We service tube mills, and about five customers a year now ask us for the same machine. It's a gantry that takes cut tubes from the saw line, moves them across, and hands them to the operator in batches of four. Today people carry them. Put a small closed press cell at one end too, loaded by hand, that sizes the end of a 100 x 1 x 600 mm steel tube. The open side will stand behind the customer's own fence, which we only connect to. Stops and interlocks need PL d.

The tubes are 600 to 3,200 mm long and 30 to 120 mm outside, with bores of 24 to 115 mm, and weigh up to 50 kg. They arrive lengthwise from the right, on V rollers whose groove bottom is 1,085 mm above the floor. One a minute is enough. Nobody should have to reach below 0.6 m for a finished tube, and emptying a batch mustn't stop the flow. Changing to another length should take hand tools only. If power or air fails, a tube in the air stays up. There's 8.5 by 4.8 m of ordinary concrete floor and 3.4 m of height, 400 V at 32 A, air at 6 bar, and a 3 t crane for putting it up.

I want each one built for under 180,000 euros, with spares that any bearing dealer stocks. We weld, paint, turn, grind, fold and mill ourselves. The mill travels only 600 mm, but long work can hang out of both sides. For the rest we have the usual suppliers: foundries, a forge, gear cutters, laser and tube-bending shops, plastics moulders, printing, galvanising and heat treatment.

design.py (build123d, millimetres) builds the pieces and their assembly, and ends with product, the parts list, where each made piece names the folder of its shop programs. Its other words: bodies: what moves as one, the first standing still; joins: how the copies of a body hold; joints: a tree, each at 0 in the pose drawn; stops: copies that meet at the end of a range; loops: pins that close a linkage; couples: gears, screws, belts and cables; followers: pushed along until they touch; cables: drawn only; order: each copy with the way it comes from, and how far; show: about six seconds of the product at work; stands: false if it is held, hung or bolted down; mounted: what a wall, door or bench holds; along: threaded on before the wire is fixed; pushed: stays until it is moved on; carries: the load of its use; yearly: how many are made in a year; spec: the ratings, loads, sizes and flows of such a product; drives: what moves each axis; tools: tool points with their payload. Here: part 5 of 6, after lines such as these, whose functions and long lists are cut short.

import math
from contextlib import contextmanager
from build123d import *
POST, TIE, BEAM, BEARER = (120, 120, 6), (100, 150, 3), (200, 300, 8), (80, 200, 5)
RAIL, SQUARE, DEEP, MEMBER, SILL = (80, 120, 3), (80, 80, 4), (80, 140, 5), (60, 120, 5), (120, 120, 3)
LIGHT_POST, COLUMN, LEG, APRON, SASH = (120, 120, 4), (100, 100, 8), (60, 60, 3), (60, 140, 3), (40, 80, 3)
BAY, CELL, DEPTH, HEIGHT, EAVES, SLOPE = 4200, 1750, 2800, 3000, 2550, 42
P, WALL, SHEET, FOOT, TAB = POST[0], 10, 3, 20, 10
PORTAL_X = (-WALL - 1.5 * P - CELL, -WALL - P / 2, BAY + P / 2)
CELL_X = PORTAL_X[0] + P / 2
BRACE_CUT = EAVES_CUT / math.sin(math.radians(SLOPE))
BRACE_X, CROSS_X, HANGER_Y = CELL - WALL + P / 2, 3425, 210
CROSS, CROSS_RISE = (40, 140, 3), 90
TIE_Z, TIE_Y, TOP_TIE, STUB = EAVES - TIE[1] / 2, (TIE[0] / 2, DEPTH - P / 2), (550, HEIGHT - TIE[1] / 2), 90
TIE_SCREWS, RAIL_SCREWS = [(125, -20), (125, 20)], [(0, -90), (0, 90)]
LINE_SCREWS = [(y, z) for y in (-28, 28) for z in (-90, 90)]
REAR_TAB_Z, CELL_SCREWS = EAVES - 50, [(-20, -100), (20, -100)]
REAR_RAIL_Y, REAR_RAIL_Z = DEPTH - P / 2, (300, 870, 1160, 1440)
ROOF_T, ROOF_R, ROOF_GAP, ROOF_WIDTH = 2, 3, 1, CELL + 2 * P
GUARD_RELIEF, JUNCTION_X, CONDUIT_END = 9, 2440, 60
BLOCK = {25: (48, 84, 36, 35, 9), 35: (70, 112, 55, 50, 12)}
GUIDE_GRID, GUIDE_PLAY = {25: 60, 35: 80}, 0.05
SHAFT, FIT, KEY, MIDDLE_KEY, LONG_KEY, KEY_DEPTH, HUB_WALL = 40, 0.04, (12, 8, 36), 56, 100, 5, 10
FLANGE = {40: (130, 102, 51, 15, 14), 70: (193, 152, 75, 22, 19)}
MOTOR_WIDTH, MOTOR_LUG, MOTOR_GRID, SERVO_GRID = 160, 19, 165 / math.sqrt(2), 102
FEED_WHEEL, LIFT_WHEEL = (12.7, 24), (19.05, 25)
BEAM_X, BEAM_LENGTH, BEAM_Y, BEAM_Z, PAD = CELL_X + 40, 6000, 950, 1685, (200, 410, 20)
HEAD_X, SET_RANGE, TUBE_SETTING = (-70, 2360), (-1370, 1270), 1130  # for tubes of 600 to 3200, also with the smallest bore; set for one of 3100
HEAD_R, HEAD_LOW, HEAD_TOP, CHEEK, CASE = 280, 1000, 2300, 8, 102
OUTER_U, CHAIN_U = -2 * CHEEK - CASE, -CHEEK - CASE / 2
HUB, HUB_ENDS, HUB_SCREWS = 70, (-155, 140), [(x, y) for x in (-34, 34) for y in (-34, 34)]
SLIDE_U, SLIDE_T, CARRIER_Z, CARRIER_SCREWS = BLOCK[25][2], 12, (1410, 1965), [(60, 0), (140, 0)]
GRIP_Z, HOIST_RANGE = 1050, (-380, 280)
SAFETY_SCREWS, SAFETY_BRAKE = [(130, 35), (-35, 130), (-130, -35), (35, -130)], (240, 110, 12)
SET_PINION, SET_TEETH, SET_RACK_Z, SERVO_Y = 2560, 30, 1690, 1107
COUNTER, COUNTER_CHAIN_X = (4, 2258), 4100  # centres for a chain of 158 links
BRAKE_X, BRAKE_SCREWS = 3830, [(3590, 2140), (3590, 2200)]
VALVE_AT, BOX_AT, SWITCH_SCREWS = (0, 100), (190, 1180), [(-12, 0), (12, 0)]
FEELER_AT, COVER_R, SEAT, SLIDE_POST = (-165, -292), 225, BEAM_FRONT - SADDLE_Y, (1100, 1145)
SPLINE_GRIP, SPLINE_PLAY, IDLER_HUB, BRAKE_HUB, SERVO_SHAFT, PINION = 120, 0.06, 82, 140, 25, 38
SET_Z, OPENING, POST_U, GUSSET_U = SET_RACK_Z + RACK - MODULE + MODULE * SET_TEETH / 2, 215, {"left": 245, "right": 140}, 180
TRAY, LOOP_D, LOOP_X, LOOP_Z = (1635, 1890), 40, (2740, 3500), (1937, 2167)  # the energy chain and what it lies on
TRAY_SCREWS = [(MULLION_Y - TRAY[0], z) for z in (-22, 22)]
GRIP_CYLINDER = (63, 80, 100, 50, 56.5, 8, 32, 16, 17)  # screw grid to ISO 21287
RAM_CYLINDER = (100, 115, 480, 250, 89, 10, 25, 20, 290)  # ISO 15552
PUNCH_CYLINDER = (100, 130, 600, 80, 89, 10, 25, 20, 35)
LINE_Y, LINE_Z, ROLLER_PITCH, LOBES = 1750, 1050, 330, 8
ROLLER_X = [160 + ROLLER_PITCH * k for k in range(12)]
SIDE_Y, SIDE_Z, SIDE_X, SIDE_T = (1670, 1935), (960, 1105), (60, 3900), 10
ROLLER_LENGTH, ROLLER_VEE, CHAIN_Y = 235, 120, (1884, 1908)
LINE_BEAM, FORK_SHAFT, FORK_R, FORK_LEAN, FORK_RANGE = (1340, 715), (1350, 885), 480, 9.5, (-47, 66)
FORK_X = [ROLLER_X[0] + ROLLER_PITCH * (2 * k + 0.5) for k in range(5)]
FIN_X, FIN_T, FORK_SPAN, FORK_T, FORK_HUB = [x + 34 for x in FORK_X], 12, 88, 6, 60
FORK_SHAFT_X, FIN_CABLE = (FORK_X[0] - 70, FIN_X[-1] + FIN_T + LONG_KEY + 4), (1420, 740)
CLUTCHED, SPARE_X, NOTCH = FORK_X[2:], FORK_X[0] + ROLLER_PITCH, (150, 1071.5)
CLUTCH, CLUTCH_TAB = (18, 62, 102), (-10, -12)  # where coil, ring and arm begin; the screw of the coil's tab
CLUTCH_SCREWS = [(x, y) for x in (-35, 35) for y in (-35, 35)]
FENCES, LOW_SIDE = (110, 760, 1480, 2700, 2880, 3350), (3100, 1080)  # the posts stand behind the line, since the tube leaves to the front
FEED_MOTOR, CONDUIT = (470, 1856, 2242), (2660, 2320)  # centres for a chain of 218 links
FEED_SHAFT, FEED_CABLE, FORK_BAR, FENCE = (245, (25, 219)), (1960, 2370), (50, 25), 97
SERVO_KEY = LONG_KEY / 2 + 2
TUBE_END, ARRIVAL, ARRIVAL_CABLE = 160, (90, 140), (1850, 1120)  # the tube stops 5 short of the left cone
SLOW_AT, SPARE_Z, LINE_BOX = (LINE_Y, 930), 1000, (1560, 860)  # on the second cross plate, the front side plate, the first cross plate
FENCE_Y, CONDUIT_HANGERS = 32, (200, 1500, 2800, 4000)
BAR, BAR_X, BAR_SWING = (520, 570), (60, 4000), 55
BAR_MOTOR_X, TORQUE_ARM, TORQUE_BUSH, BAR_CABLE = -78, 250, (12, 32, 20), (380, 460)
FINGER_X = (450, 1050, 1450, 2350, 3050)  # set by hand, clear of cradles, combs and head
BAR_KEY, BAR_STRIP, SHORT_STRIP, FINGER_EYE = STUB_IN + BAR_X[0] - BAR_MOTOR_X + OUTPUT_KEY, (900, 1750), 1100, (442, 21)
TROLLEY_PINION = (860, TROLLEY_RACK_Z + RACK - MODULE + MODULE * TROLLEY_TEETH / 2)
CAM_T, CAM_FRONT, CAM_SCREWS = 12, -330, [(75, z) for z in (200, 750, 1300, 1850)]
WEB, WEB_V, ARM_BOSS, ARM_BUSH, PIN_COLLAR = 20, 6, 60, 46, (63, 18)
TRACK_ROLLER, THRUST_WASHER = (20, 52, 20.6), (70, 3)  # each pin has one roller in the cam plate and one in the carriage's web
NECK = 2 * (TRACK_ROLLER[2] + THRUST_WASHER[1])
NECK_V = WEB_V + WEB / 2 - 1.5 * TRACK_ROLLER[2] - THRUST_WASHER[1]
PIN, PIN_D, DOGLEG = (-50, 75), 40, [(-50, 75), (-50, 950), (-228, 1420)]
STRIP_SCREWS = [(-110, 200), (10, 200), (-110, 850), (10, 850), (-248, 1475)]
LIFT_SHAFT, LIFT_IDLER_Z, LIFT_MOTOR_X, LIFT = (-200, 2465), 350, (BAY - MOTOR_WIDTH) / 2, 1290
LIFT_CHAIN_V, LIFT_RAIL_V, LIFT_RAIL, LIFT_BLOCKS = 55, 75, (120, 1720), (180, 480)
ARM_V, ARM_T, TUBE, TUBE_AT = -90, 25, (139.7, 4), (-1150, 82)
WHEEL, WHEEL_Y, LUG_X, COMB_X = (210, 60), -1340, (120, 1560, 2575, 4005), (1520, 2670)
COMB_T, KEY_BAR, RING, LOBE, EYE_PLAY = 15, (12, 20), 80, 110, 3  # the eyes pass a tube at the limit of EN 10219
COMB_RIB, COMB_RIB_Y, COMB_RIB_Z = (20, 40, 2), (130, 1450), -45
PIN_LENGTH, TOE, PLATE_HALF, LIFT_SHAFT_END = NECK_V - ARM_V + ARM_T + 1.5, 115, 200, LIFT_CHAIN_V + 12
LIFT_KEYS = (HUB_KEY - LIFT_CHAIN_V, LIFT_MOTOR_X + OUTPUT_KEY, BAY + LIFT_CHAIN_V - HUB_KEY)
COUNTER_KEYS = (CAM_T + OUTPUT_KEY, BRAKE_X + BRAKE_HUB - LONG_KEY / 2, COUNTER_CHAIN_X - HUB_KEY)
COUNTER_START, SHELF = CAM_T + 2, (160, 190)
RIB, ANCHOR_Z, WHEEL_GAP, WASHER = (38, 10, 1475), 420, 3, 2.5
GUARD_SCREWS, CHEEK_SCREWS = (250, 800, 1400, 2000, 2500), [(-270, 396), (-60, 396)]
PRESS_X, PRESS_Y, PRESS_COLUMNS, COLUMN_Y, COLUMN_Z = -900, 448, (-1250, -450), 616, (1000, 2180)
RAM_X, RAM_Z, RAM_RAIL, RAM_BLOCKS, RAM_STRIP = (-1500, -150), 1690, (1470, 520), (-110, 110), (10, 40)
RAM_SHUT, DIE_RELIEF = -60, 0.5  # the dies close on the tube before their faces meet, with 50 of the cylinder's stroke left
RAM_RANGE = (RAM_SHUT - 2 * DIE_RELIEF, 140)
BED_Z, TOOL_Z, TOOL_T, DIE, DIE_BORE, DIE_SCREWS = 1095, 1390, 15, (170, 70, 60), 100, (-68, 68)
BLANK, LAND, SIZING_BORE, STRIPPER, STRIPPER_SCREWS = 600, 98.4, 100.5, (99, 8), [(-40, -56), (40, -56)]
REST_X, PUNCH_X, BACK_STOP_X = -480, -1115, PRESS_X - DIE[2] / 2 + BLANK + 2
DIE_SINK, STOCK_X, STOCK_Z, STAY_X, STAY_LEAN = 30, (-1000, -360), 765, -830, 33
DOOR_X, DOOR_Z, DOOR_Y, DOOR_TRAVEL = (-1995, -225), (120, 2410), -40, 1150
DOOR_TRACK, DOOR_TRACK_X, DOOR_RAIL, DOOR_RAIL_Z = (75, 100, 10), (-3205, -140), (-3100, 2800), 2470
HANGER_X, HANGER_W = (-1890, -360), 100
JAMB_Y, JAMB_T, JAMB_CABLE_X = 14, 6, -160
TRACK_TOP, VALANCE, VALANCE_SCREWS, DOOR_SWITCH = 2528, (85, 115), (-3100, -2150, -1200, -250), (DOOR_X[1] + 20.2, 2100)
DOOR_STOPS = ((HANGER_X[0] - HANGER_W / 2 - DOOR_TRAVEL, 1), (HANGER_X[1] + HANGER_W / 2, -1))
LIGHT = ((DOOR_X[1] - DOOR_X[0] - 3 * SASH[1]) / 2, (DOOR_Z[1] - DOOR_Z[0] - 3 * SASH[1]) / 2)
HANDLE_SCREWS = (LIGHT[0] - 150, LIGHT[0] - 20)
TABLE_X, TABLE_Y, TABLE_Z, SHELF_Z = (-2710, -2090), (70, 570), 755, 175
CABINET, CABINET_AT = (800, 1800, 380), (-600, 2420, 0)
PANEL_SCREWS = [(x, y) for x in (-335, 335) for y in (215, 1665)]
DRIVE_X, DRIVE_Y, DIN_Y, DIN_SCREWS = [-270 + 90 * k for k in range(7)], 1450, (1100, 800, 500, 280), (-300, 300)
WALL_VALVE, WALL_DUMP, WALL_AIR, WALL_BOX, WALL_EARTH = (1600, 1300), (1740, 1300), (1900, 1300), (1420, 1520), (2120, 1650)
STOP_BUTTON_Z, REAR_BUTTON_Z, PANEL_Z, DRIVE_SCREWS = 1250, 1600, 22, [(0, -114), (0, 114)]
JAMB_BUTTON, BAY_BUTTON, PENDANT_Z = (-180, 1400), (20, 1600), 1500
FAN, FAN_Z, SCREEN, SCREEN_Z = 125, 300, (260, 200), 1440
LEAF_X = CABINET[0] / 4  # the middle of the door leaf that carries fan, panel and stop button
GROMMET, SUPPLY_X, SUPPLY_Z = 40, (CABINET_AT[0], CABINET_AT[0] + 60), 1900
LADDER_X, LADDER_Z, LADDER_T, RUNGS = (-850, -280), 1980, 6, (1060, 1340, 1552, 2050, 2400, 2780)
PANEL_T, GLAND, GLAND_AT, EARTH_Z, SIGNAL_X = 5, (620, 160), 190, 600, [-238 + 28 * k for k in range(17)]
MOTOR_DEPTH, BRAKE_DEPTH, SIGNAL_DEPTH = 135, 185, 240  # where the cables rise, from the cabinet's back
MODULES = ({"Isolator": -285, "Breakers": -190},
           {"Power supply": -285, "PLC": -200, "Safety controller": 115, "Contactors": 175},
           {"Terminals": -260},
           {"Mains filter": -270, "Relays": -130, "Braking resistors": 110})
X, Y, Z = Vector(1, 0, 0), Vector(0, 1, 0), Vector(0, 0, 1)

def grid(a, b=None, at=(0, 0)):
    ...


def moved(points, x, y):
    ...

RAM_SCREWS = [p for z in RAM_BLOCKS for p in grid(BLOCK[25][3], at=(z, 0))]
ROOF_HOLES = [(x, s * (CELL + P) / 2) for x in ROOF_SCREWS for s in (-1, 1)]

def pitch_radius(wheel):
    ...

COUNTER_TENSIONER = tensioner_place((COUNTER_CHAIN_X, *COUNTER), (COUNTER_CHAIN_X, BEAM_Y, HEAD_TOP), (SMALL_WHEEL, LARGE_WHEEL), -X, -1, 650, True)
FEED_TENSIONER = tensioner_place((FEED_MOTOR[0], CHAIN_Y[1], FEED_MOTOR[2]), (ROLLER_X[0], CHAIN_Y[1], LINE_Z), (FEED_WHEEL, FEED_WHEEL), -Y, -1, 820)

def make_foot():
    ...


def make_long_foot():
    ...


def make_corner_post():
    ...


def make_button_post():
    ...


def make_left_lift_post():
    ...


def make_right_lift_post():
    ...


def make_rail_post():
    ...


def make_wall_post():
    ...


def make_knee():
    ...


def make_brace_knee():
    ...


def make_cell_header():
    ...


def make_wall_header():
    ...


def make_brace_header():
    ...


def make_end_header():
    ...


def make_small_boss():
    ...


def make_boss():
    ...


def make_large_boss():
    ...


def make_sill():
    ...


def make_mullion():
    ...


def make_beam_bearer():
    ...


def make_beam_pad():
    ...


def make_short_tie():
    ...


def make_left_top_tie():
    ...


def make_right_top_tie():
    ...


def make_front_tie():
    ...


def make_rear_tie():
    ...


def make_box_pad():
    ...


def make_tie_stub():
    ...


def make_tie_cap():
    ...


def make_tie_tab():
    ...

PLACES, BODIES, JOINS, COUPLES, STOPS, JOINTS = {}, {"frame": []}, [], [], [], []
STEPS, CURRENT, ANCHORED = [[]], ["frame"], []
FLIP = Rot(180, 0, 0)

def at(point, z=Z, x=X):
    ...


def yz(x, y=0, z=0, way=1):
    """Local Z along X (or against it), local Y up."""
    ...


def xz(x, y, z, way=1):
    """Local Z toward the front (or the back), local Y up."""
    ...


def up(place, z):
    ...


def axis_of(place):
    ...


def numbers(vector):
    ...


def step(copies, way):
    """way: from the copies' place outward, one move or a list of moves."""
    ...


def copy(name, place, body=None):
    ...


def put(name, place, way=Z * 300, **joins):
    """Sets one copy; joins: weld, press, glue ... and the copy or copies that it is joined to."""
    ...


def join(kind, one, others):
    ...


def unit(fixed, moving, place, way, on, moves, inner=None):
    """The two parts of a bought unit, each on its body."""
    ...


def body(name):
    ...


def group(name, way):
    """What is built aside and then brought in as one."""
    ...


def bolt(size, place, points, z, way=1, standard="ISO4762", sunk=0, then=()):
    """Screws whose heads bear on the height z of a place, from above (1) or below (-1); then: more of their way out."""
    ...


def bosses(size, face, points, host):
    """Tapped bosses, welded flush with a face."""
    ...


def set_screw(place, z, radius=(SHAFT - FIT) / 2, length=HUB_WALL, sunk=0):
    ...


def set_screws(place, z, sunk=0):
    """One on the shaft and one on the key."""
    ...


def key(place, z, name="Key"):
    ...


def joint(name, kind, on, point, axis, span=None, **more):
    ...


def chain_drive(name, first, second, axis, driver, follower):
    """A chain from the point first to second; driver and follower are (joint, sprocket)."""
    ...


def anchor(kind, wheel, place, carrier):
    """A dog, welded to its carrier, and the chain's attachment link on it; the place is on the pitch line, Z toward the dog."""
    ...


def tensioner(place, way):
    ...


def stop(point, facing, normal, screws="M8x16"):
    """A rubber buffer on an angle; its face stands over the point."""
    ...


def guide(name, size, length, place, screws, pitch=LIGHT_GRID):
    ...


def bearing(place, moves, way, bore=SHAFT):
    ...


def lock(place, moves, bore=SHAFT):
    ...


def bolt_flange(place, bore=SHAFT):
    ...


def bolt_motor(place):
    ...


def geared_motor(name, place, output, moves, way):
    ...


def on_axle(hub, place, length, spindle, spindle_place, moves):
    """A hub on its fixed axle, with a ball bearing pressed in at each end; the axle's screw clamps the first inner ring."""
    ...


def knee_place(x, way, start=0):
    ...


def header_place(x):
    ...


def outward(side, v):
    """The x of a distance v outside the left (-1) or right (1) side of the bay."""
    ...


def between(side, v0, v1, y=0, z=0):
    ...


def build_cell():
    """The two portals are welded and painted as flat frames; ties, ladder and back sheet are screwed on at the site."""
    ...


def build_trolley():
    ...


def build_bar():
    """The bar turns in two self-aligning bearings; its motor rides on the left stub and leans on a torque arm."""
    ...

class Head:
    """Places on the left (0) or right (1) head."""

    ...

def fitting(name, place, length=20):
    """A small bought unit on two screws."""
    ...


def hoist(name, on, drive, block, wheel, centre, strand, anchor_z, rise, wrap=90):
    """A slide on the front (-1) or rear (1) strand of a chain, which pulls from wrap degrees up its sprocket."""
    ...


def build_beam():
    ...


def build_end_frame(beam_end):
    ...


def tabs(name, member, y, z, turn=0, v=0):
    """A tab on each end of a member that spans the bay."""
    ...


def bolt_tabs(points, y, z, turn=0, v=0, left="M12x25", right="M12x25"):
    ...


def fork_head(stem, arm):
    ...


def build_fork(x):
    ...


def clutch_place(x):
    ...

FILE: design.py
def build_clutched_fork(x):
    """Its clutch is switched with the forks in their notches, the only angle at which the teeth engage."""
    name, hub, lean = f"fork {FORK_X.index(x) + 1}", clutch_place(x), Rot(0, 0, -FORK_LEAN)
    arm = yz(x, *FORK_SHAFT) * lean
    key(hub, LONG_KEY / 2, "Long key")
    with group(name, X * 3000):
        parts = [copy("Clutch ring", hub * lean, name), copy("Clutch hub", hub), copy("Clutch coil", hub, "frame")]
        step(parts, Z)
        with body(name):
            stem = put("Clutch arm", up(arm, -TAB / 2), X * 50)
            bolt("M8x20", arm, CLUTCH_SCREWS, TAB / 2)
            fork_head(stem, arm)
    set_screws(hub, 9)
    joint(name, "hinge", "frame", up(hub, CLUTCH[1] + 5).position, X)
    COUPLES.append({"follows": name, "drive": "forks", "ratio": 1, "between": parts[:2]})

def build_roller_line():
    spindle, seats = yz(FORK_SHAFT_X[0], *FORK_SHAFT), [yz(x + FIN_T, *FORK_SHAFT) for x in FIN_X]
    with group("chain tray", Y * 1500):
        tabs("Tray tab", put("Chain tray", yz(TAB, *TRAY)), *TRAY)
    bolt_tabs(TRAY_SCREWS, *TRAY, left="M6x16", right="M6x20")
    with group("roller line", Y * 1700):
        beam = put("Roller beam", yz(TAB, *LINE_BEAM))
        fins = [put("Cross plate", yz(x, *FORK_SHAFT), X * BAY, weld=beam) for x in FIN_X]
        tabs("Line tab", beam, *LINE_BEAM)
        sides = {-1: put("Front side plate", xz(0, SIDE_Y[0], LINE_Z), weld=fins),
                 1: put("Rear side plate", xz(0, SIDE_Y[1] + SIDE_T, LINE_Z), weld=fins)}
        faces = {-1: SIDE_Y[0] - SIDE_T, 1: SIDE_Y[1] + SIDE_T}
        lugs = [at((x, faces[1], SIDE_Z[1] - TAB)) for x in FENCES]
        for lug in lugs:
            put("Fence lug", lug, weld=sides[1])
        fitting("Sensor", xz(SPARE_X, SIDE_Y[0], SPARE_Z, -1))
        fitting("Sensor", yz(FIN_X[1], *SLOW_AT, -1))
        fitting("Junction box", yz(FIN_X[0], *LINE_BOX, -1))
        wheels = []
        for k, x in enumerate(ROLLER_X):
            name = f"roller {k + 1}"
            with group(name, Z * 300):
                on_axle("Feed roller", at((x, LINE_Y - ROLLER_VEE / 2, LINE_Z), Y), ROLLER_LENGTH,
                        "Roller axle", at((x, SIDE_Y[0], LINE_Z), Y), name)
                put("Long spacer", at((x, SIDE_Y[0], LINE_Z), Y), Y * -40)
                with body(name):
                    wheels.append((name, put("Roller sprocket", at((x, CHAIN_Y[0], LINE_Z), Y), Y * 120)))
                    set_screw(at((x, CHAIN_Y[0], LINE_Z), Y), -19, (HUB - 10 - FIT) / 2)
            joint(name, "hinge", "frame", (x, LINE_Y - ROLLER_VEE / 2 + 8, LINE_Z), Y)
        for side, y in faces.items():
            step([copy("Axle washer", xz(x, y, LINE_Z, -side)) for x in ROLLER_X], Y * side * 30)
            bolt("M10x30", xz(0, y + 5 * side, LINE_Z), [(x, 0) for x in ROLLER_X], 0, -side)
        for k in range(len(ROLLER_X) - 1):
            first, second = [(x, CHAIN_Y[k % 2], LINE_Z) for x in ROLLER_X[k:k + 2]]
            chain_drive("Roller chain", first, second, Y, wheels[k], wheels[k + 1])
        for lug in lugs:
            put("Fence post", lug * Pos(0, FENCE_Y, TAB))
            put("Large washer", lug * Pos(0, FENCE_Y, TAB + FENCE))
            bolt("M10x110", lug, [(0, FENCE_Y)], TAB + FENCE + WASHER)
        with group("fork shaft", Z * 400):
            with body("forks"):
                put("Fork shaft", spindle)
            for x, seat in zip(FORK_X, seats):
                with body("forks"):
                    (build_clutched_fork if x in CLUTCHED else build_fork)(x)
                if x != FORK_X[-1]:
                    bearing(seat, "forks", X * 3000)
                    lock(seat, "forks")
            with body("forks"):
                key(seats[-1], SERVO_KEY, "Long key")
            unit("Fork servo", "Fork output", seats[-1], X * 200, "frame", "forks")
            with body("forks"):
                set_screws(seats[-1], SERVO_KEY, 30)
        for seat in seats:
            bolt_flange(seat)
        for x in CLUTCHED:
            bolt("M5x10", clutch_place(x) * Plane.XZ.location, [CLUTCH_TAB], FORK_SHAFT[1] - LINE_BEAM[1] - DEEP[1] / 2 - 4, -1, then=[Y * -100])
    bolt_tabs(LINE_SCREWS, *LINE_BEAM)
    joint("forks", "hinge", "frame", up(seats[0], 20).position, X, FORK_RANGE)
    stand = put("Stop post", yz(0, LINE_Y, LINE_Z + 115), weld="Dividing wall-1")
    put("Length stop", yz(TUBE_END - TAB, LINE_Y, LINE_Z), weld=stand)
    fitting("Sensor", yz(TUBE_END, LINE_Y, LINE_Z) * Pos(*ARRIVAL) * Rot(0, 0, 135))
    x, _, z = FEED_MOTOR
    motor, wheel = xz(*FEED_MOTOR), xz(x, CHAIN_Y[1], z)
    geared_motor("Feed", motor, motor, "feed", Y * -200)
    bolt_motor(motor)
    with body("feed"):
        with group("feed shaft", Y * 400):
            put("Feed shaft", up(wheel, -7))
            for along in FEED_SHAFT[1]:
                key(up(wheel, -7), along)
            driver = put("Feed sprocket", wheel, Y * 80)
            set_screws(wheel, 22)
        set_screws(motor, MOTOR_WIDTH + 12)
    joint("feed", "hinge", "frame", up(motor, MOTOR_WIDTH / 2).position, Y)
    chain_drive("Feed chain", wheel.position, (ROLLER_X[0], CHAIN_Y[1], LINE_Z), Y, ("feed", driver), wheels[0])
    tensioner(FEED_TENSIONER, [X * -30, Y * -450])


def build_cam_plates():
    for side, name in ((-1, "left carriage"), (1, "right carriage")):
        rail_x, inward = outward(side, LIFT_RAIL_V), X * -side
        guide("Lift rail", 25, LIFT_RAIL[1], at((rail_x, 0, LIFT_RAIL[0]), -Y, Z), "M6x20")
        with body(name), group(name, [Z * (LIFT_RAIL[1] + 30), Y * -500]):
            y, z = -BLOCK[25][2], sum(LIFT_BLOCKS) / 2
            back = put("Lift plate", xz(rail_x, y - SLIDE_T * (side < 0), z, side))
            put("Lift web", between(side, WEB_V, WEB_V + WEB), Y * -200, weld=back)
            anchor("Lift", LIFT_WHEEL, at((outward(side, LIFT_CHAIN_V), LIFT_SHAFT[0] + pitch_radius(LIFT_WHEEL), ANCHOR_Z), Y), back)
            for z in LIFT_BLOCKS:
                block = at((rail_x, 0, z), -Y, Z)
                put("Guide block", block, Y * 100)
                bolt("M6x20", block, grid(BLOCK[25][3]), BLOCK[25][2] + SLIDE_T)
        face, idler = yz(outward(side, -CAM_T)), yz(outward(side, LIFT_CHAIN_V), LIFT_SHAFT[0], LIFT_IDLER_Z, side)
        with group(name + " cam plate", [inward * 70, Y * -600]):
            cam = put("Left cam plate" if side < 0 else "Right cam plate", between(side, 0, -CAM_T))
            put("Cam rib", at((outward(side, -CAM_T - RIB[0] / 2), CAM_FRONT + RIB[1] / 2, FOOT)), inward * 100, weld=cam)
            put("Dogleg strip", between(side, -CAM_T, -CAM_T - TAB), inward * 100)
            bolt("M8x20", face, STRIP_SCREWS, -side * TAB, -side, "ISO7380")
        bolt("M12x40" if side < 0 else "M12x30", face, CAM_SCREWS, 0, -side)
        unit("Idler sleeve", "Idler sprocket", idler, Y * -300, "frame", name + " idler")
        bolt("M16x35", idler, [(0, 0)], TOE + TAB - LIFT_CHAIN_V)
        joint(name + " idler", "hinge", "frame", idler.position, X)


def build_roof():
    for z in REAR_RAIL_Z:
        with group(f"rear rail {z}", Y * 300):
            tabs("Rail tab", put("Upper rear rail" if z == REAR_RAIL_Z[-1] else "Rear rail", yz(TAB, REAR_RAIL_Y, z)), REAR_RAIL_Y, z)
        bolt_tabs(RAIL_SCREWS, REAR_RAIL_Y, z, left="M12x35")
    with group("roof frame", Z * 900):
        front = put("Front tie", yz(CAM_T + TAB, TIE_Y[0], TIE_Z))
        cross = at((CROSS_X, 2 * TAB, EAVES + CROSS_RISE + CROSS[0] / 2), Y, Z)
        brace = put("Cross brace", cross, weld=put("Brace foot", up(cross, -TAB), weld=front))
        rear = put("Rear tie", yz(TAB, TIE_Y[1], TIE_Z), Z * -300, weld=put("Brace foot", up(cross, DEPTH - 60), weld=brace))
        put("Box pad", at((JUNCTION_X, TIE_Y[1], EAVES)), weld=rear)
        tabs("Tie tab", front, TIE_Y[0], TIE_Z, v=-CAM_T)
        tabs("Tie tab", rear, TIE_Y[1], REAR_TAB_Z, -90)
        put("Brake hanger", xz(CROSS_X, HANGER_Y, EAVES), Z * -300, weld=brace)
        bracket = put("Lift motor bracket", yz(LIFT_MOTOR_X - CAM_T, *LIFT_SHAFT), Y * -300, weld=front)
        put("Bracket shelf", at((LIFT_MOTOR_X, TIE[0] - SHELF[1] - 5, LIFT_SHAFT[1] - 100)), X * 100, weld=bracket)
        knees = [put("Brace knee", knee_place(BRACE_X, way, BRACE_CUT), weld=tie) for way, tie in ((1, front), (-1, rear))]
        top = put("Brace header", header_place(BRACE_X), weld=knees)
        for name, x, tab in (("Left top tie", 0, -TAB), ("Right top tie", BRACE_X + P / 2, BAY - TAB)):
            put("Tie tab", yz(tab, *TOP_TIE), weld=put(name, yz(x, *TOP_TIE), weld=top))
        hangers = [put("Conduit hanger", yz(x, *CONDUIT), Z * -200, weld=rear) for x in CONDUIT_HANGERS]
        put("Conduit", yz(CONDUIT_END, *CONDUIT), X * BAY, weld=hangers)
    bolt_tabs(TIE_SCREWS, TIE_Y[0], TIE_Z, v=-CAM_T)
    bolt_tabs(TIE_SCREWS, TIE_Y[1], REAR_TAB_Z, -90, left="M12x35")
    bolt("M12x25", yz(0, *TOP_TIE), TIE_SCREWS, 0)
    bolt("M12x25", yz(BAY - TAB, *TOP_TIE), TIE_SCREWS, 0, -1)


def build_countershaft():
    spindle, motor, brake = yz(COUNTER_START, *COUNTER), yz(CAM_T, *COUNTER), yz(BRAKE_X, *COUNTER)
    wheel, seat = yz(COUNTER_CHAIN_X, *COUNTER, -1), yz(BAY - CAM_T, *COUNTER, -1)
    with group("countershaft", Y * -1100):
        with body("countershaft"):
            put("Countershaft", spindle)
            for x, name in zip(COUNTER_KEYS, ("Long key", "Long key", "Middle key")):
                key(yz(x, *COUNTER), 0, name)
            geared_motor("Transfer", motor, motor, "countershaft", X * -300)
            set_screws(motor, MOTOR_WIDTH + 12)
            unit("Brake unit", "Brake hub", brake, X * 700, "frame", "countershaft")
            set_screws(brake, BRAKE_HUB - 8)
            small = put("Small sprocket", wheel, X * 200)
            set_screws(wheel, 22)
        bearing(seat, "countershaft", X * 100)
        lock(seat, "countershaft")
    bolt_motor(motor)
    for y, z in grid(FLANGE[SHAFT][1]):
        bolt("M12x30", seat, [(y, z)], FLANGE[SHAFT][3], then=[Y * -4 * y])
    bolt("M10x20", xz(0, HANGER_Y, 0), BRAKE_SCREWS, 2 * TAB)
    joint("countershaft", "hinge", "frame", up(motor, MOTOR_WIDTH / 2).position, X)
    chain_drive("Counter chain", wheel.position, (COUNTER_CHAIN_X, BEAM_Y, HEAD_TOP), X,
                ("transfer", "Large sprocket-1"), ("countershaft", small))
    tensioner(COUNTER_TENSIONER, [X * -200, Y * 150])


def build_lift():
    motor, output = at((LIFT_MOTOR_X, *LIFT_SHAFT), X, Z), yz(LIFT_MOTOR_X, *LIFT_SHAFT)
    seats, wheels = {side: yz(outward(side, -CAM_T), *LIFT_SHAFT, -side) for side in (-1, 1)}, {}
    with group("lift shaft", Z * 600):
        with body("lift"):
            put("Lift shaft", yz(-LIFT_SHAFT_END, *LIFT_SHAFT))
            key(yz(LIFT_KEYS[1], *LIFT_SHAFT), 0, "Long key")
            geared_motor("Lift", motor, output, "lift", X * 2500)
            set_screws(output, MOTOR_WIDTH + 12)
        for side, seat in seats.items():
            bearing(seat, "lift", X * side * 200)
            lock(seat, "lift")
            with body("lift"):
                key(yz(LIFT_KEYS[side + 1], *LIFT_SHAFT), 0, "Middle key")
                place = yz(outward(side, LIFT_CHAIN_V), *LIFT_SHAFT, -side)
                wheels[side] = put("Lift sprocket", place, X * side * 100)
                set_screws(place, 22)
    bolt_motor(motor)
    joint("lift", "hinge", "frame", up(output, MOTOR_WIDTH / 2).position, X, (0, math.degrees(LIFT / pitch_radius(LIFT_WHEEL))))
    for side, name in ((-1, "left carriage"), (1, "right carriage")):
        bolt_flange(seats[side])
        top = (outward(side, LIFT_CHAIN_V), *LIFT_SHAFT)
        chain_drive("Lift chain", top, (*top[:2], LIFT_IDLER_Z), X, ("lift", wheels[side]), (name + " idler", f"Idler sprocket-{(side + 3) // 2}"))
        hoist(name, "frame", "lift", (outward(side, LIFT_RAIL_V), -15, LIFT_BLOCKS[0]), LIFT_WHEEL, top, 1, ANCHOR_Z, (0, LIFT), 15)


def build_floor_frame():
    """Combs and wheels slide along the front tube to suit the tube's length; its key bar takes their torque."""
    pins = {name: yz(outward(side, NECK_V), *PIN, -side) for side, name in ((-1, "left"), (1, "right"))}
    for name, pin in pins.items():
        with body(name + " pin"):
            for slot, z in (("web", THRUST_WASHER[1] - NECK), ("cam", -TRACK_ROLLER[2])):
                roller, middle = f"{name} {slot} roller", up(pin, z + TRACK_ROLLER[2] / 2).position
                unit("Roller race", "Track roller", up(yz(*middle), -TRACK_ROLLER[2] / 2), axis_of(pin) * 100, name + " pin", roller)
                joint(roller, "hinge", name + " pin", middle, X)
            put("Thrust washer", up(pin, -NECK / 2), [Y * -225, Z * 200, Y * -200])
    with body("floor frame"), group("floor frame", Y * -1200):
        y, z = TUBE_AT
        front = put("Front tube", yz(ARM_T - ARM_V, y, z))
        put("Key bar", yz(ARM_T - ARM_V, y + (TUBE[0] + KEY_BAR[0]) / 2, z), Y * 50, weld=front)
        lugs = []
        for x in sorted(LUG_X + COMB_X):
            if x in LUG_X:
                lugs.append(put("Wheel lug", yz(x, WHEEL_Y, WHEEL[0] / 2), X * (BAY - x)))
            else:
                with group(f"comb {x}", X * (BAY - x)):
                    comb = put("Comb", yz(x, y, z))
                    put("Comb hub", yz(x + COMB_T, y, z), X * 50, weld=comb)
                    put("Comb rib", at((x + COMB_T + COMB_RIB[0] / 2, y + COMB_RIB_Y[0], z + COMB_RIB_Z), Y), X * 50, weld=comb)
            eye = xz(x + ARM_T / 2 + COMB_T * (x in COMB_X), y + TUBE[0] / 2 + KEY_BAR[0], z, -1)
            bolt("M12x25", eye, [(0, 0)], 25, standard="ISO4026")
        for side in (-1, 1):
            arm = put("Side arm", between(side, ARM_V, ARM_V - ARM_T, *PIN), X * side * 100, weld=front)
            eye = yz(outward(side, ARM_V - ARM_T), *PIN, side)
            put("Arm bush", eye, X * side * 80, press=put("Arm boss", eye, X * side * 50, weld=arm))
        for k, (x, lug) in enumerate(zip(LUG_X, lugs)):
            name, place = f"wheel {k + 1}", yz(x - WHEEL_GAP - WHEEL[1], WHEEL_Y, WHEEL[0] / 2)
            with group(name, X * -100):
                join("press", on_axle("Floor wheel", place, WHEEL[1], "Wheel axle", place, name), lug)
            for end in (up(place, WHEEL[1] + WHEEL_GAP + ARM_T), place * FLIP):
                put("Large washer", end, axis_of(end) * 20)
                bolt("M10x20", end, [(0, 0)], WASHER, standard="ISO7380")
            joint(name, "hinge", "floor frame", up(place, 8).position, X)
    for side, name in ((-1, "left"), (1, "right")):
        pin, way = pins[name], [X * side * 5, Y * -200, Z * 155, Y * -200]
        with body(name + " pin"):
            collar = yz(outward(side, ARM_V - ARM_T + ARM_BOSS + 0.5), *PIN, side) * Rot(0, 0, 90)
            put("Pin collar", collar)
            put("Lift pin", pin, X * -side * 200)
            put("Thrust washer", up(pin, -NECK), way)
            put("Large washer", up(pin, -NECK) * FLIP, way)
            bolt("M10x20", pin, [(0, 0)], -NECK - WASHER, -1, "ISO7380", TOE)
            bolt("M10x16", collar * Plane.YZ.location, [(0, PIN_COLLAR[1] / 2)], (PIN_D - 0.1) / 2 + 16,
                 standard="ISO4026", then=[Z * 400, X * -side * 300])
        joint(name + " pin", "slide", name + " carriage", (outward(side, WEB_V + WEB / 2), *PIN), Y)
    joint("floor frame", "hinge", "left pin", (outward(-1, ARM_V), *PIN), X)


def build_chain_guards():
    """They come last, since the frame's pins are fitted from the front."""
    for side, name in ((-1, "left"), (1, "right")):
        with group(name + " chain guard", Y * -500):
            front = put("Chain guard front", xz(outward(side, 0), CAM_FRONT - SHEET * (side < 0), 0, side))
            put("Chain guard side", between(side, TOE + TAB, TOE + TAB + SHEET), Y * 100, weld=front)  # stitch welded
        bolt("M6x16", xz(outward(side, -CAM_T / 2), CAM_FRONT, 0), [(0, z) for z in GUARD_SCREWS], SHEET)
        bolt("M6x12", yz(outward(side, TOE + TAB)), CHEEK_SCREWS, side * SHEET, side)


def build_press():
    face = COLUMN_Y - COLUMN[1] / 2 - RAM_STRIP[0]
    for x in PRESS_COLUMNS:
        guide("Ram rail", 25, RAM_RAIL[1], at((x, face, RAM_RAIL[0]), -Y, Z), "M6x20", GUIDE_GRID[25])
        with body("ram"):
            for z in RAM_BLOCKS:
                put("Guide block", at((x, face, RAM_Z + z), -Y, Z), [Z * (sum(RAM_RAIL) + 60 - RAM_Z - z), Y * -700])
    punch = yz(PUNCH_X - PUNCH_CYLINDER[2], PRESS_Y, TOOL_Z)
    unit("Punch cylinder", "Punch rod", punch, [X * -70, Y * -700], "frame", "punch")
    bolt("M10x35", punch, grid(PUNCH_CYLINDER[4]), PUNCH_CYLINDER[2] + WEB)
    with body("punch"):
        put("Punch", up(punch, PUNCH_CYLINDER[2] + PUNCH_CYLINDER[8]), X * 60)
    for x in (PRESS_X, REST_X):
        die(yz(x - DIE[2] / 2, PRESS_Y, TOOL_Z), x == PRESS_X)
    with body("ram"):
        shoes = [at((x, face - BLOCK[25][2], RAM_Z), -Y, Z) for x in PRESS_COLUMNS]
        with group("ram", Y * -700):
            ram, z = put("Tool carrier", yz(RAM_X[0], PRESS_Y, RAM_Z)), TOOL_Z - RAM_SHUT
            put("Carrier cap", yz(RAM_X[1], PRESS_Y, RAM_Z), X * 50, weld=ram)
            put("Ram nut", at((PRESS_X, PRESS_Y, RAM_Z + P / 2)), weld=ram)
            for shoe in shoes:
                put("Ram shoe", shoe, Y * 100, weld=ram)
            holder = put("Die holder", at((PRESS_X, PRESS_Y, z + DIE[1] + TOOL_T)), Z * -200, weld=ram)
            put("Die plate", at((PRESS_X, PRESS_Y, z + DIE[1])), Z * -200, weld=holder)
            die(at((PRESS_X - DIE[2] / 2, PRESS_Y, z), X, -Y))
        for shoe in shoes:
            bolt("M6x20", shoe, RAM_SCREWS, SLIDE_T)
    cylinder = at((PRESS_X, PRESS_Y, COLUMN_Z[1] + WEB + RAM_CYLINDER[2]), -Z)
    unit("Ram cylinder", "Ram rod", cylinder, Z * 600, "frame", "ram", up(cylinder, RAM_RANGE[1]))
    bolt("M10x35", cylinder, grid(RAM_CYLINDER[4]), RAM_CYLINDER[2] + WEB)
    joint("ram", "slide", "frame", (PRESS_X, PRESS_Y, COLUMN_Z[1] + WEB + 8), Z, RAM_RANGE)
    joint("punch", "slide", "frame", (PUNCH_X - 8, PRESS_Y, TOOL_Z), X, (0, PUNCH_CYLINDER[3]))


def die(place, stripper=True):
    with group(f"die {len(PLACES.get('Die', [])) + 1}", Y * -300):
        put("Die", place)
        if stripper:
            put("Stripper", up(place, -STRIPPER[1]), X * -30)
            bolt("M8x20", place, STRIPPER_SCREWS, -STRIPPER[1], -1)
    bolt("M10x50", place * Plane.XZ.location, [(x, DIE[2] / 2) for x in DIE_SCREWS], DIE_SINK, -1, sunk=DIE_SINK, then=[Y * -400])


def build_controls():
    cabinet = xz(*CABINET_AT, -1)
    panel = up(cabinet, PANEL_Z + PANEL_T)
    with group("cabinet", Y * 600):
        ANCHORED.append(put("Cabinet", cabinet))
        put("Gland plate", at((CABINET_AT[0], CABINET_AT[1] + GLAND_AT, CABINET[1] - 2)), Z * 50, snap=ANCHORED[-1])
        put("Mounting panel", up(cabinet, PANEL_Z), Y * 500)
        bolt("M8x16", panel, PANEL_SCREWS, 0)
        step([copy("Drive", panel * Pos(x, DRIVE_Y)) for x in DRIVE_X], Y * 500)
        bolt("M5x10", panel, [p for x in DRIVE_X for p in moved(DRIVE_SCREWS, x, DRIVE_Y)], 5)
        for y, row in zip(DIN_Y, MODULES):
            rail = put("Top hat rail", panel * Pos(0, y), Y * 500)
            bolt("M5x10", panel, [(x, y) for x in DIN_SCREWS], 1)
            for name, x in row.items():
                put(name, panel * Pos(x, y), Y * 500, snap=rail)
        put("Cabinet leaf", up(cabinet, CABINET[2]), Y * 200)
        door = put("Cabinet door", up(cabinet, CABINET[2]), Y * 200)
        put("Filter fan", cabinet * Pos(LEAF_X, FAN_Z, CABINET[2]), Y * 100, snap=door)
        put("Touch panel", cabinet * Pos(LEAF_X, SCREEN_Z, CABINET[2]), Y * 100, snap=door)
    fitting("Stop button", cabinet * Pos(LEAF_X, STOP_BUTTON_Z, CABINET[2] + 2))
    fitting("Stop button", at((CELL_X - P, P / 2, STOP_BUTTON_Z), -X, Z))
    fitting("Stop button", at((PORTAL_X[2], DEPTH, REAR_BUTTON_Z), Y, Z))
    fitting("Stop button", at((JAMB_BUTTON[0], JAMB_Y, JAMB_BUTTON[1]), -Y, Z))
    fitting("Stop button", at((BAY - CAM_T, *BAY_BUTTON), -X, Z))
    fitting("Pendant", at((CELL_X - P, P / 2, PENDANT_Z), -X, Z))
    fitting("Junction box", yz(-WALL, *WALL_BOX, -1))
    fitting("Dump valve", yz(-WALL, *WALL_DUMP, -1))
    fitting("Junction box", at((JUNCTION_X, TIE_Y[1], EAVES + TAB)))
    fitting("Valve block", yz(-WALL, *WALL_VALVE, -1))
    put("Earth stud", yz(-WALL, *WALL_EARTH, -1), X * -30)
    fitting("Air unit", yz(-WALL, *WALL_AIR, -1))
    for way in (-1, 1):
        place = at((CELL_X + CELL / 2, DEPTH / 2, HEIGHT), Z, Y * way)
        put("Roof sheet", place)
        bolt("M6x10", place, ROOF_HOLES, ROOF_T, standard="ISO7380")


def build_door():
    back, width, pitch = -DOOR_TRACK[2], SASH[1], LIGHT[0] + SASH[1]
    guide("Door rail", 25, DOOR_RAIL[1], xz(DOOR_RAIL[0], back, DOOR_RAIL_Z), "M6x20")
    with body("door"), group("door", X * -3200):
        sill = put("Door beam", yz(DOOR_X[0], DOOR_Y, DOOR_Z[0] + width / 2))
        stiles = [put("Door stile", at((DOOR_X[0] + width / 2 + k * pitch, DOOR_Y, DOOR_Z[0] + width), Z, Y), weld=sill) for k in range(3)]
        head = put("Door beam", yz(DOOR_X[0], DOOR_Y, DOOR_Z[1] - width / 2), weld=stiles)
        put("Door transom", yz(DOOR_X[0] + pitch, DOOR_Y, sum(DOOR_Z) / 2, -1), Y * -100, weld=stiles[:2])
        transom = put("Handle transom", yz(DOOR_X[0] + pitch + width, DOOR_Y, sum(DOOR_Z) / 2), Y * -100, weld=stiles[1:])
        handle = xz(DOOR_X[0] + pitch + width, DOOR_Y - SASH[0] / 2, sum(DOOR_Z) / 2)
        bosses(6, handle, [(x, 0) for x in HANDLE_SCREWS], transom)
        blocks = [xz(x, back, DOOR_RAIL_Z) for x in HANGER_X]
        hangers = [put("Door hanger", up(block, BLOCK[25][2]), weld=head) for block in blocks]
        for block in blocks:
            put("Guide block", block, Y * 100)
            bolt("M6x16", block, grid(BLOCK[25][3]), BLOCK[25][2] + CHEEK)
        for x, z in grid(pitch, LIGHT[1] + width, (sum(DOOR_X) / 2, sum(DOOR_Z) / 2)):  # on elastic glazing tape
            put("Pane", xz(x, DOOR_Y + SASH[0] / 2, z, -1), Y * 100, glue=stiles[1])
        put("Door handle", handle, Y * -100)
        bolt("M6x20", handle, [(x, 0) for x in HANDLE_SCREWS], 12)
    for (x, way), travel, hanger in zip(DOOR_STOPS, (-DOOR_TRAVEL, 0), hangers):
        STOPS.append({"joint": "door", "at": travel, "between": [hanger, stop((x, back, DOOR_RAIL_Z), X * way, -Y)]})
    fitting("Door switch", at((DOOR_SWITCH[0], JAMB_Y, DOOR_SWITCH[1]), -Y, Z))
    valance = at((DOOR_TRACK_X[0], 0, TRACK_TOP), Z, -Y)
    put("Valance", valance, Y * -200)
    bolt("M8x10", valance, [(DOOR_TRACK[0] / 2, x - DOOR_TRACK_X[0]) for x in VALANCE_SCREWS], ROOF_T, standard="ISO7380")
    joint("door", "slide", "frame", up(blocks[0], 15).position, X, (-DOOR_TRAVEL, 0))


def build_table():
    (x0, x1), (y0, y1), half = TABLE_X, TABLE_Y, LEG[0] / 2
    with group("table", X * -500):
        feet = {(x, y): put("Table foot", at((x, y, 0), Z, X if y == y0 else -X)) for x in TABLE_X for y in TABLE_Y}
        legs = {(x, y): put("Table leg", at((x, y, CHEEK)), weld=foot) for (x, y), foot in feet.items()}
        ANCHORED.extend(feet.values())
        for y in TABLE_Y:
            put("Long apron", yz(x0 + half, y, TABLE_Z - APRON[1] / 2), weld=[legs[x0, y], legs[x1, y]])
            put("Long stretcher", yz(x0 + half, y, SHELF_Z), Z * -300, weld=[legs[x0, y], legs[x1, y]])
            put("Table arm", yz(x0 - half, y, TABLE_Z - 15, -1), weld=legs[x0, y])
        for x in TABLE_X:
            for z in (SHELF_Z, TABLE_Z - half):
                put("Short stretcher", at((x, y0 + half, z), Y), X * (100 if x == x1 else -100), weld=[legs[x, y0], legs[x, y1]])
        top = put("Table top", at((x0, y0, TABLE_Z)), weld=list(legs.values()))
        put("Table fence", xz(x1 - 130, y0, TABLE_Z + CHEEK), weld=top)
        put("Scrap bin", at((x1 - 195, (y0 + y1) / 2, SHELF_Z + half)), Y * -700, rests=["Long stretcher-1", "Long stretcher-2"])


CABLES = []
build_cell()
build_trolley()
build_bar()
build_end_frame(build_beam())
build_roller_line()
build_cam_plates()
build_roof()
build_countershaft()
build_lift()
build_floor_frame()
build_chain_guards()
build_controls()
build_door()
build_table()


# ---------------------------------------------------------------- Cables and hoses
# 400 V three-phase, 32 A: mains cable 5 x 6 mm2 > isolator > filter > two contactors in series > breakers > seven drives of 4.1 A.
#   The eighth breaker is fed ahead of the contactors and supplies the 24 V unit, so the controls stay alive at a stop.
# Earth: mains cable > earth terminals > a stud each on cabinet, both leaves of its door and frame; the motors through their cables.
# 24 V, 20 A: power supply > PLC, panels, safety controller, contactor coils, brakes (through the drives' outputs), clutches, valves, sensors, fan.
# Air, 6 bar: filter regulator with dump valve > the valve block of each head (grip), and > the cell's own dump valve > valve block (ram, punch).
# Drives 1 to 7 feed lift, transfer, feed, forks, setting, bar and trolley, each by one hybrid cable (4 x 1.5 mm2, brake pair,
#   encoder pair). The brake unit and the spline shaft's safety brake have a cable each from drive 2.
# The seven DC links are joined, so every axis brakes into the three resistors, which the terminals connect to the choppers of drives 1 to 3.
# Sensors reach the PLC through the terminals, valves and clutches through the relays. A cylinder's two sensors share one four-core lead.
#   Junction boxes gather the leads of each head, of the press, and of the roller line with its three clutches and their switches.
# The energy chain carries the setting servo's cable, the box's cable and the air to the movable head.
# Five stop buttons and the pendant reach the safety controller in two channels; it opens the contactors and dumps the air.
# The door switch dumps the cell's air, which sets the ram's rod lock. It also stops the bay, through the drives' safe torque off and
#   the main dump valve, since a hand can reach through the dividing wall.
# The bay is open and needs the site's fence or light curtain, which starts at the guards of the lift chains;
#   its two channels plug into the junction box on the rear tie.
# Sensors: one looks up between the rollers and slows the tube 850 before the length stop; one on that stop looks down into the V and
#   sees it arrive; one on the first finger looks up and sees it lie on the bar; one reports a fork in the spare notch; one under
#   the movable head looks down and finds the fingers as the head travels.
# The loaded frame stays raised as a rack, clear of the trolley. It is lowered only when it has been emptied and the operator
#   has confirmed that on the pendant.

def route(d, *way):
    """A way through corner points, rounded at each; a name among them is the body that carries those after it."""
    on, corners = "frame", []
    for item in way:
        if isinstance(item, str):
            on = item
        else:
            corners.append((on, Vector(item)))
    through = []
    for k, ((on_a, a), (on_b, b)) in enumerate(zip(corners, corners[1:])):
        run, cut = (b - a).normalized(), min(4 * d, 0.49 * (b - a).length)
        through.append([on_a, numbers(a + run * cut * (k > 0)), numbers(run)])
        through.append([on_b, numbers(b - run * cut * (k < len(corners) - 2)), numbers(run)])
    return through


def cable(d, *way, finish="black rubber"):
    CABLES.append({"d": d, "finish": finish, "through": route(d, *way)})


def chained(d, across, before=(), after=(), finish="black rubber"):
    """A line through the energy chain, that far from its middle: the corner points before it, and the moves after it."""
    y, (low, high), end = TRAY[0] + across, LOOP_Z, HEAD_X[1] - 20
    r = (high - low) / 2
    start = route(d, *before, *legs(before[-1], "y", y, "z", low, "x", LOOP_X[0])[1:]) if before else [["frame", [LOOP_X[0], y, low], [1, 0, 0]]]
    bight = [["frame", [LOOP_X[1], y, low], [1, 0, 0]], ["frame", [LOOP_X[1] + r, y, low + r], [0, 0, 1]],
             ["frame", [LOOP_X[1], y, high], [-1, 0, 0]]]
    tail = route(d, "setting", *legs((end, y, high), *after)) if after else [["setting", [end, y, high], [-1, 0, 0]]]
    CABLES.append({"d": d, "finish": finish, "through": start + bight + tail})


def legs(start, *moves):
    """Corner points from a start, by moves such as ("x", 100) that each set one coordinate."""
    points = [tuple(start)]
    for axis, value in zip(moves[::2], moves[1::2]):
        point = tuple(value if name == axis else old for name, old in zip("xyz", points[-1]))
        if math.dist(point, points[-1]) > 0.01:
            points.append(point)
    return points


def in_cabinet(x, y, z):
    return tuple((xz(*CABINET_AT, -1) * Pos(x, y, PANEL_Z + PANEL_T + z)).position)


def drive_top(k, depth=MOTOR_DEPTH, aside=0):
    return in_cabinet(DRIVE_X[k] + aside, DRIVE_Y + 100, depth - PANEL_Z - PANEL_T)


def riser(k, *moves):
    """From a terminal up through the gland plate onto the ladder, and on."""
    return legs(in_cabinet(SIGNAL_X[k], DIN_Y[2], 50), "y", CABINET_AT[1] + SIGNAL_DEPTH, "z", LADDER_Z + 10 + 6.5 * k, *moves)


def hose(*way):
    cable(8, *way, finish="black plastic")


def wire_motors():
    top = [drive_top(k) for k in range(len(DRIVE_X))]
    cable(12, *legs(top[0], "z", 2660, "y", 470, "x", 50, "y", 230, "z", 2440, "x", 260, "y", 120, "x", LIFT_MOTOR_X + 185, "z", 2760, "y", -150))
    cable(12, *legs(top[1], "z", 2690, "y", 400, "x", 205, "z", COUNTER[1], "y", 292.5))
    cable(12, *legs(top[2], "z", FEED_CABLE[1], "y", FEED_CABLE[0], "x", 655, "y", 1675, "z", FEED_MOTOR[2] + 50))
    cable(12, *legs(top[3], "z", 1880, "y", FIN_CABLE[0], "z", FIN_CABLE[1], "x", 3225, "z", FORK_SHAFT[1] - 16))
    cable(12, *legs(top[5], "z", 1860, "y", 2250, "z", 100, "y", 680, "x", -200, "z", 280, "y", BAR[0] + 50))
    cable(12, *legs(top[6], "z", 1860, "y", 2200, "z", TROLLEY_PINION[1], "x", -190, "y", TROLLEY_PINION[0] + 252.5))
    cable(9, *legs(drive_top(1, BRAKE_DEPTH, 15), "z", 2720, "y", 500, "x", 110, "y", 290, "z", 2490, "x", 320, "y", 120,
                   "x", 3690, "z", COUNTER[1] - 75))
    cable(9, *legs(drive_top(1, BRAKE_DEPTH, -15), "z", HEAD_TOP, "y", 1400, "x", -350, "y", BEAM_Y + SAFETY_BRAKE[0] / 2))


def wire_movable_head():
    inner, outer = HEAD_X[1], HEAD_X[1] - OUTER_U
    chained(LOOP_D, 0, finish="black plastic")  # the energy chain itself
    chained(12, 0, legs(drive_top(4), "z", 1860),
            ("x", inner - 120, "y", 1500, "z", SET_Z + 190, "x", SET_PINION, "y", SERVO_Y + 208, "z", SET_Z + 75))
    chained(6, -9.5, riser(0),
            ("x", inner - 90, "y", 1560, "x", outer + 50, "y", BEAM_Y + BOX_AT[0] + 37))
    chained(8, 10.5, legs((-80, WALL_AIR[0] - 35, WALL_AIR[1] + 20), "y", 1820, "z", 1800, "x", -150),
            ("x", inner - 90, "z", 2240, "y", 1260, "x", outer + 12, "z", 1300, "y", BEAM_Y, "z", HEAD_LOW + VALVE_AT[1] + 85), "black plastic")

def wire_cabinet():
    cable(18, *legs((SUPPLY_X[0], DEPTH + 70, SUPPLY_Z), "y", CABINET_AT[1] + SIGNAL_DEPTH, "z", 1250, "x", CABINET_AT[0] + 250,
                    "y", 2475, "z", DIN_Y[0] + 45))
    ends = {"isolator": (-275, 0, 80), "isolator tap": (-225, 0, 80), "breakers": (161, 0, 75), "control breaker": (205, 0, 75),
            "control feed": (228, 0, 75), "supply in": (-228, 1, 125), "supply": (-258, 1, 125), "PLC supply": (-185, 1, 80),
            "inputs": (-125, 1, 80), "outputs": (-5, 1, 80), "safety": (150, 1, 115), "contactors in": (197, 1, 100),
            "coils": (230, 1, 100), "contactors out": (255, 1, 100), "terminals": (-132, 2, 50), "stops": (165, 2, 50),
            "filter in": (-255, 3, 100), "filter out": (-175, 3, 100), "relays": (-10, 3, 70)}  # along the rail, which rail, height
    links = [("isolator", "filter in"), ("filter out", "contactors in"), ("contactors out", "breakers"),
             ("isolator tap", "control breaker"), ("control feed", "supply in"), ("supply", "PLC supply"), ("supply", "safety"),
             ("safety", "coils"), ("safety", "stops"), ("inputs", "terminals"), ("outputs", "relays")]
    for k, pair in enumerate(links):
        a, b = (in_cabinet(x, DIN_Y[row], z) for x, row, z in map(ends.get, pair))
        cable(6, *legs(a, "y", in_cabinet(0, 0, 150 + 5 * k)[1], "x", b[0], "z", b[2], "y", b[1]))
    for k, x in enumerate(DRIVE_X):
        feed = [in_cabinet(-163 + 54 * k, DIN_Y[0] + 45, 28), in_cabinet(x, DRIVE_Y - 100, 110)]
        CABLES.append({"d": 7, "finish": "black rubber", "through": [["frame", list(p), [0, 0, 1]] for p in feed]})
        before = in_cabinet(DRIVE_X[k - 1] + 20, DRIVE_Y - 60, 190) if k else in_cabinet(70, DIN_Y[1], 80)
        port = in_cabinet(x - 20, DRIVE_Y - 60, 190)
        cable(5, *legs(before, "y", 2690, "z", port[2], "x", port[0], "y", port[1]))  # bus, 24 V and safe torque off
        if k:
            link = in_cabinet(x - 25, DRIVE_Y + 100, 50)
            cable(7, *legs(in_cabinet(DRIVE_X[k - 1] + 15, DRIVE_Y + 100, 50), "z", DRIVE_Y + 160, "x", link[0], "z", link[2]))  # DC link
    cable(5, *legs(in_cabinet(130, DIN_Y[1], 115), "y", 2740, "z", STOP_BUTTON_Z, "x", CABINET_AT[0] - LEAF_X, "y", DEPTH))
    cable(5, *legs(in_cabinet(LEAF_X, DIN_Y[2] - 30, 20), "z", FAN_Z + 59, "y", DEPTH - 60))
    cable(5, *legs(in_cabinet(-50, DIN_Y[1], 80), "y", 2710, "z", SCREEN_Z, "x", CABINET_AT[0] - LEAF_X, "y", DEPTH - 45))
    resistors = (135, 185, 235)
    for x, top in [(-215, 50), (-60, 40)] + [(x, 55) for x in resistors]:
        cable(7, in_cabinet(x, DIN_Y[2] - 30, 20), in_cabinet(x, DIN_Y[3] + top, 20))
    for k, x in enumerate(resistors):
        chopper = in_cabinet(DRIVE_X[k] - 20, DRIVE_Y - 100, 20)
        cable(7, *legs(in_cabinet(x, DIN_Y[2] + 30, 20), "z", 600 + 12 * k, "x", CABINET_AT[0] + 380 - 12 * k, "z", 1290 - 12 * k,
                       "x", chopper[0], "z", chopper[2]))
    side, earth = CABINET_AT[0] - CABINET[0] / 2, "#8fb52a plastic"
    cable(6, *legs(in_cabinet(-285, DIN_Y[0], 25), "x", CABINET_AT[0] + 340, "z", DIN_Y[2], "x", CABINET_AT[0] + 260), finish=earth)
    cable(6, *legs(in_cabinet(245, DIN_Y[2], 50), "y", CABINET_AT[1] + 300, "z", EARTH_Z, "x", side + 22), finish=earth)
    cable(6, *legs(in_cabinet(220, DIN_Y[2], 50), "y", 2740, "x", side + 70, "z", EARTH_Z, "y", DEPTH - 20), finish=earth)
    cable(6, *legs(in_cabinet(-224, DIN_Y[2], 50), "y", 2740, "x", CABINET_AT[0] + 330, "z", EARTH_Z, "y", DEPTH - 20), finish=earth)
    cable(6, *riser(len(SIGNAL_X) - 1, "y", WALL_EARTH[0], "z", WALL_EARTH[1], "x", -WALL - 11), finish=earth)


def wire_controls():
    left = Head(0)
    runs = [("y", ARRIVAL_CABLE[0], "z", ARRIVAL_CABLE[1], "x", 60, "z", 1260, "x", TUBE_END + 6, "z", LINE_Z + ARRIVAL[1] + 11),
            ("y", WALL_VALVE[0], "x", -45, "z", WALL_VALVE[1] + 85),
            ("y", WALL_AIR[0], "z", WALL_AIR[1], "x", -WALL - 85),
            ("y", BEAM_Y + BOX_AT[0], "z", HEAD_LOW + BOX_AT[1], "x", left.point(OUTER_U - 100)[0]),
            ("y", 800, "x", -540, "y", 200, "x", JAMB_CABLE_X, "z", DOOR_SWITCH[1], "y", -20, "x", DOOR_SWITCH[0] + 20),
            ("y", P + 40, "x", -1800, "z", STOP_BUTTON_Z, "x", CELL_X - P - 25, "y", P / 2 + 34),
            ("y", 2380, "x", -200, "z", CONDUIT[1], "y", CONDUIT[0], "x", BAY - 30, "z", REAR_BUTTON_Z, "y", DEPTH + 25, "x", PORTAL_X[2] - 34),
            ("y", 2340, "x", -240, "z", EAVES + 20, "y", 2520, "x", 60, "z", TIE_Z, "y", TIE_Y[1] - 55,
             "x", JUNCTION_X - 120, "z", EAVES + TAB + 30, "y", TIE_Y[1], "x", JUNCTION_X - 37),
            ("y", FIN_CABLE[0] + 10, "z", FIN_CABLE[1], "x", FIN_X[0] - 50, "y", LINE_BOX[0], "z", LINE_BOX[1] - 50),
            ("y", WALL_BOX[0], "x", -60, "z", WALL_BOX[1] + 50),
            ("y", WALL_DUMP[0], "x", -50, "z", WALL_DUMP[1] + 45),
            ("y", 180, "x", JAMB_CABLE_X + 8, "z", DOOR_SWITCH[1], "y", -10, "z", JAMB_BUTTON[1] + 34),
            ("y", 700, "z", 2740, "x", 130, "y", 300, "z", 2505, "x", 335, "y", 120, "x", BAY - 35, "z", BAY_BUTTON[1], "y", BAY_BUTTON[0] + 34),
            ("y", P + 48, "x", -1780, "z", STOP_BUTTON_Z, "x", CELL_X - P - 35, "z", PENDANT_Z, "y", P / 2 + 55)]
    for k, run in enumerate(runs, 1):
        cable(6, *riser(k, *run))
    cable(6, *riser(len(runs) + 1, "y", 1320, "z", 900, "x", -330, "y", BAR_CABLE[0], "z", BAR_CABLE[1], "x", 80),
          "bar", *legs((120, BAR[0], BAR[1] - 45), "x", FINGER_X[0] - 11, "y", BAR[0] + FINGER_EYE[0], "z", BAR[1] + FINGER_EYE[1] - 15))
    (y, z), x = WALL_BOX, -WALL - 100
    cable(5, *legs((x, y, z + 20), "x", PRESS_X + 20, "z", 2400, "y", PRESS_Y + RAM_CYLINDER[1] / 2 - 4))
    cable(5, *legs((x, y, z - 20), "x", PUNCH_X - 200, "z", TOOL_Z, "y", PRESS_Y + PUNCH_CYLINDER[1] / 2 - 4))
    for h in (left, Head(1)):
        box = h.point(OUTER_U - 16, BEAM_Y + BOX_AT[0], HEAD_LOW + BOX_AT[1] - 50)
        if h.side == "right":
            cable(5, h.on, *legs(box, "z", 2050, "y", 1205, "z", 850, "y", BEAM_Y, "z", HEAD_LOW + FEELER_AT[1], "y", BEAM_Y + FEELER_AT[0] + 20))
        valve = h.point(OUTER_U - 40, BEAM_Y + 35, HEAD_LOW + VALVE_AT[1])
        cable(5, h.on, *legs(valve, "y", 1130, "z", 1500, "y", 1420, "z", HEAD_LOW + BOX_AT[1] + 30, "y", BEAM_Y + BOX_AT[0] + 37))
        lead = legs((valve[0], *box[1:]), "z", 2000, "y", 1450, "z", valve[2] + 85)
        for d, start, u in ((8, legs(valve, "z", valve[2] + 45)[1:], 70), (8, legs(valve, "z", valve[2] + 65)[1:], 125), (5, lead, 98)):
            fixed = route(d, h.on, *start, *legs(start[-1], "y", 1240, "x", h.point(u)[0], "y", 1120, "z", 820, "y", 1030)[1:])
            port = [h.side + " slide", list(h.point(u, BEAM_Y + GRIP_CYLINDER[1] / 2 - 4 * (d == 5), GRIP_Z)), [0, -1, 0]]
            CABLES.append({"d": d, "finish": "black plastic", "through": fixed + [port]})


def wire_roller_line():
    (y, z), x = LINE_BOX, FIN_X[0] - 30
    cable(5, *legs((x, y + 37, z), "y", 1800, "z", 760, "x", SPARE_X, "y", SIDE_Y[0] + 6, "z", SPARE_Z - 15))
    cable(5, *legs((x - 30, y + 37, z), "y", 1820, "z", 770, "x", FIN_X[1] - 6, "y", SLOW_AT[0], "z", SLOW_AT[1] - 15))
    for k, fork in enumerate(CLUTCHED):
        coil = up(clutch_place(fork), CLUTCH[0] + 25).position.X
        cable(5, *legs((x - 20 * k, y - 37, z), "y", FIN_CABLE[0] + 7 * (k - 1), "z", FIN_CABLE[1] + 12, "x", coil, "y", 1450,
                       "z", FORK_SHAFT[1], "y", FORK_SHAFT[0] + 55))


def pipe_air():
    (y0, z0), (y1, z1) = WALL_AIR, WALL_VALVE
    cable(12, *legs((SUPPLY_X[1], DEPTH + 70, SUPPLY_Z), "y", 2730, "x", -170, "y", 2100, "x", -50, "z", z0, "y", y0 + 35))
    cable(12, *legs((-50, y0 - 35, z0), "y", WALL_DUMP[0] + 35))
    cable(12, *legs((-50, WALL_DUMP[0] - 35, z0), "y", y1 + 35))
    hose(*legs((-80, y0 - 35, z0 - 20), "y", 1820, "z", 930, "x", Head(0).point(OUTER_U - 40)[0], "y", BEAM_Y, "z", HEAD_LOW + VALVE_AT[1] - 85))
    ram, punch = PRESS_Y + RAM_CYLINDER[1] / 2, PRESS_Y + PUNCH_CYLINDER[1] / 2
    for k, z in enumerate((2240, 2640)):
        hose(*legs((-45, y1 - 35, z1 + 30 + 30 * k), "y", 1500 + 25 * k, "x", PRESS_X, "z", z, "y", ram))
    for k, x in enumerate((PUNCH_X - 40, PUNCH_X - PUNCH_CYLINDER[2] + 40)):
        hose(*legs((-45, y1 - 35, z1 - 30 - 30 * k), "y", 1460, "x", x, "z", TOOL_Z, "y", punch))


wire_cabinet()
wire_motors()
wire_movable_head()
wire_controls()
wire_roller_line()
pipe_air()


def copies(name, shape):
    return [place * shape for place in PLACES[name]]


if __name__ == "__main__":
    assembly = Compound(children=[
        *copies("Foot", make_foot()),  # Foot
        *copies("Long foot", make_long_foot()),  # Long foot
        *copies("Corner post", make_corner_post()),  # Corner post
        *copies("Button post", make_button_post()),  # Button post
        *copies("Left lift post", make_left_lift_post()),  # Left lift post
        *copies("Right lift post", make_right_lift_post()),  # Right lift post
        *copies("Rail post", make_rail_post()),  # Rail post
        *copies("Wall post", make_wall_post()),  # Wall post
        *copies("Knee", make_knee()),  # Knee
        *copies("Brace knee", make_brace_knee()),  # Brace knee
        *copies("Cell header", make_cell_header()),  # Cell header
        *copies("Wall header", make_wall_header()),  # Wall header
        *copies("Brace header", make_brace_header()),  # Brace header
        *copies("End header", make_end_header()),  # End header
        *copies("Small boss", make_small_boss()),  # Small boss
        *copies("Boss", make_boss()),  # Boss
        *copies("Large boss", make_large_boss()),  # Large boss
        *copies("Sill", make_sill()),  # Sill
        *copies("Mullion", make_mullion()),  # Mullion
        *copies("Beam bearer", make_beam_bearer()),  # Beam bearer
        *copies("Beam pad", make_beam_pad()),  # Beam pad
        *copies("Short tie", make_short_tie()),  # Short tie
        *copies("Left top tie", make_left_top_tie()),  # Left top tie
        *copies("Right top tie", make_right_top_tie()),  # Right top tie
        *copies("Front tie", make_front_tie()),  # Front tie
        *copies("Rear tie", make_rear_tie()),  # Rear tie
        *copies("Box pad", make_box_pad()),  # Box pad
        *copies("Tie stub", make_tie_stub()),  # Tie stub
        *copies("Tie cap", make_tie_cap()),  # Tie cap
        *copies("Tie tab", make_tie_tab()),  # Tie tab
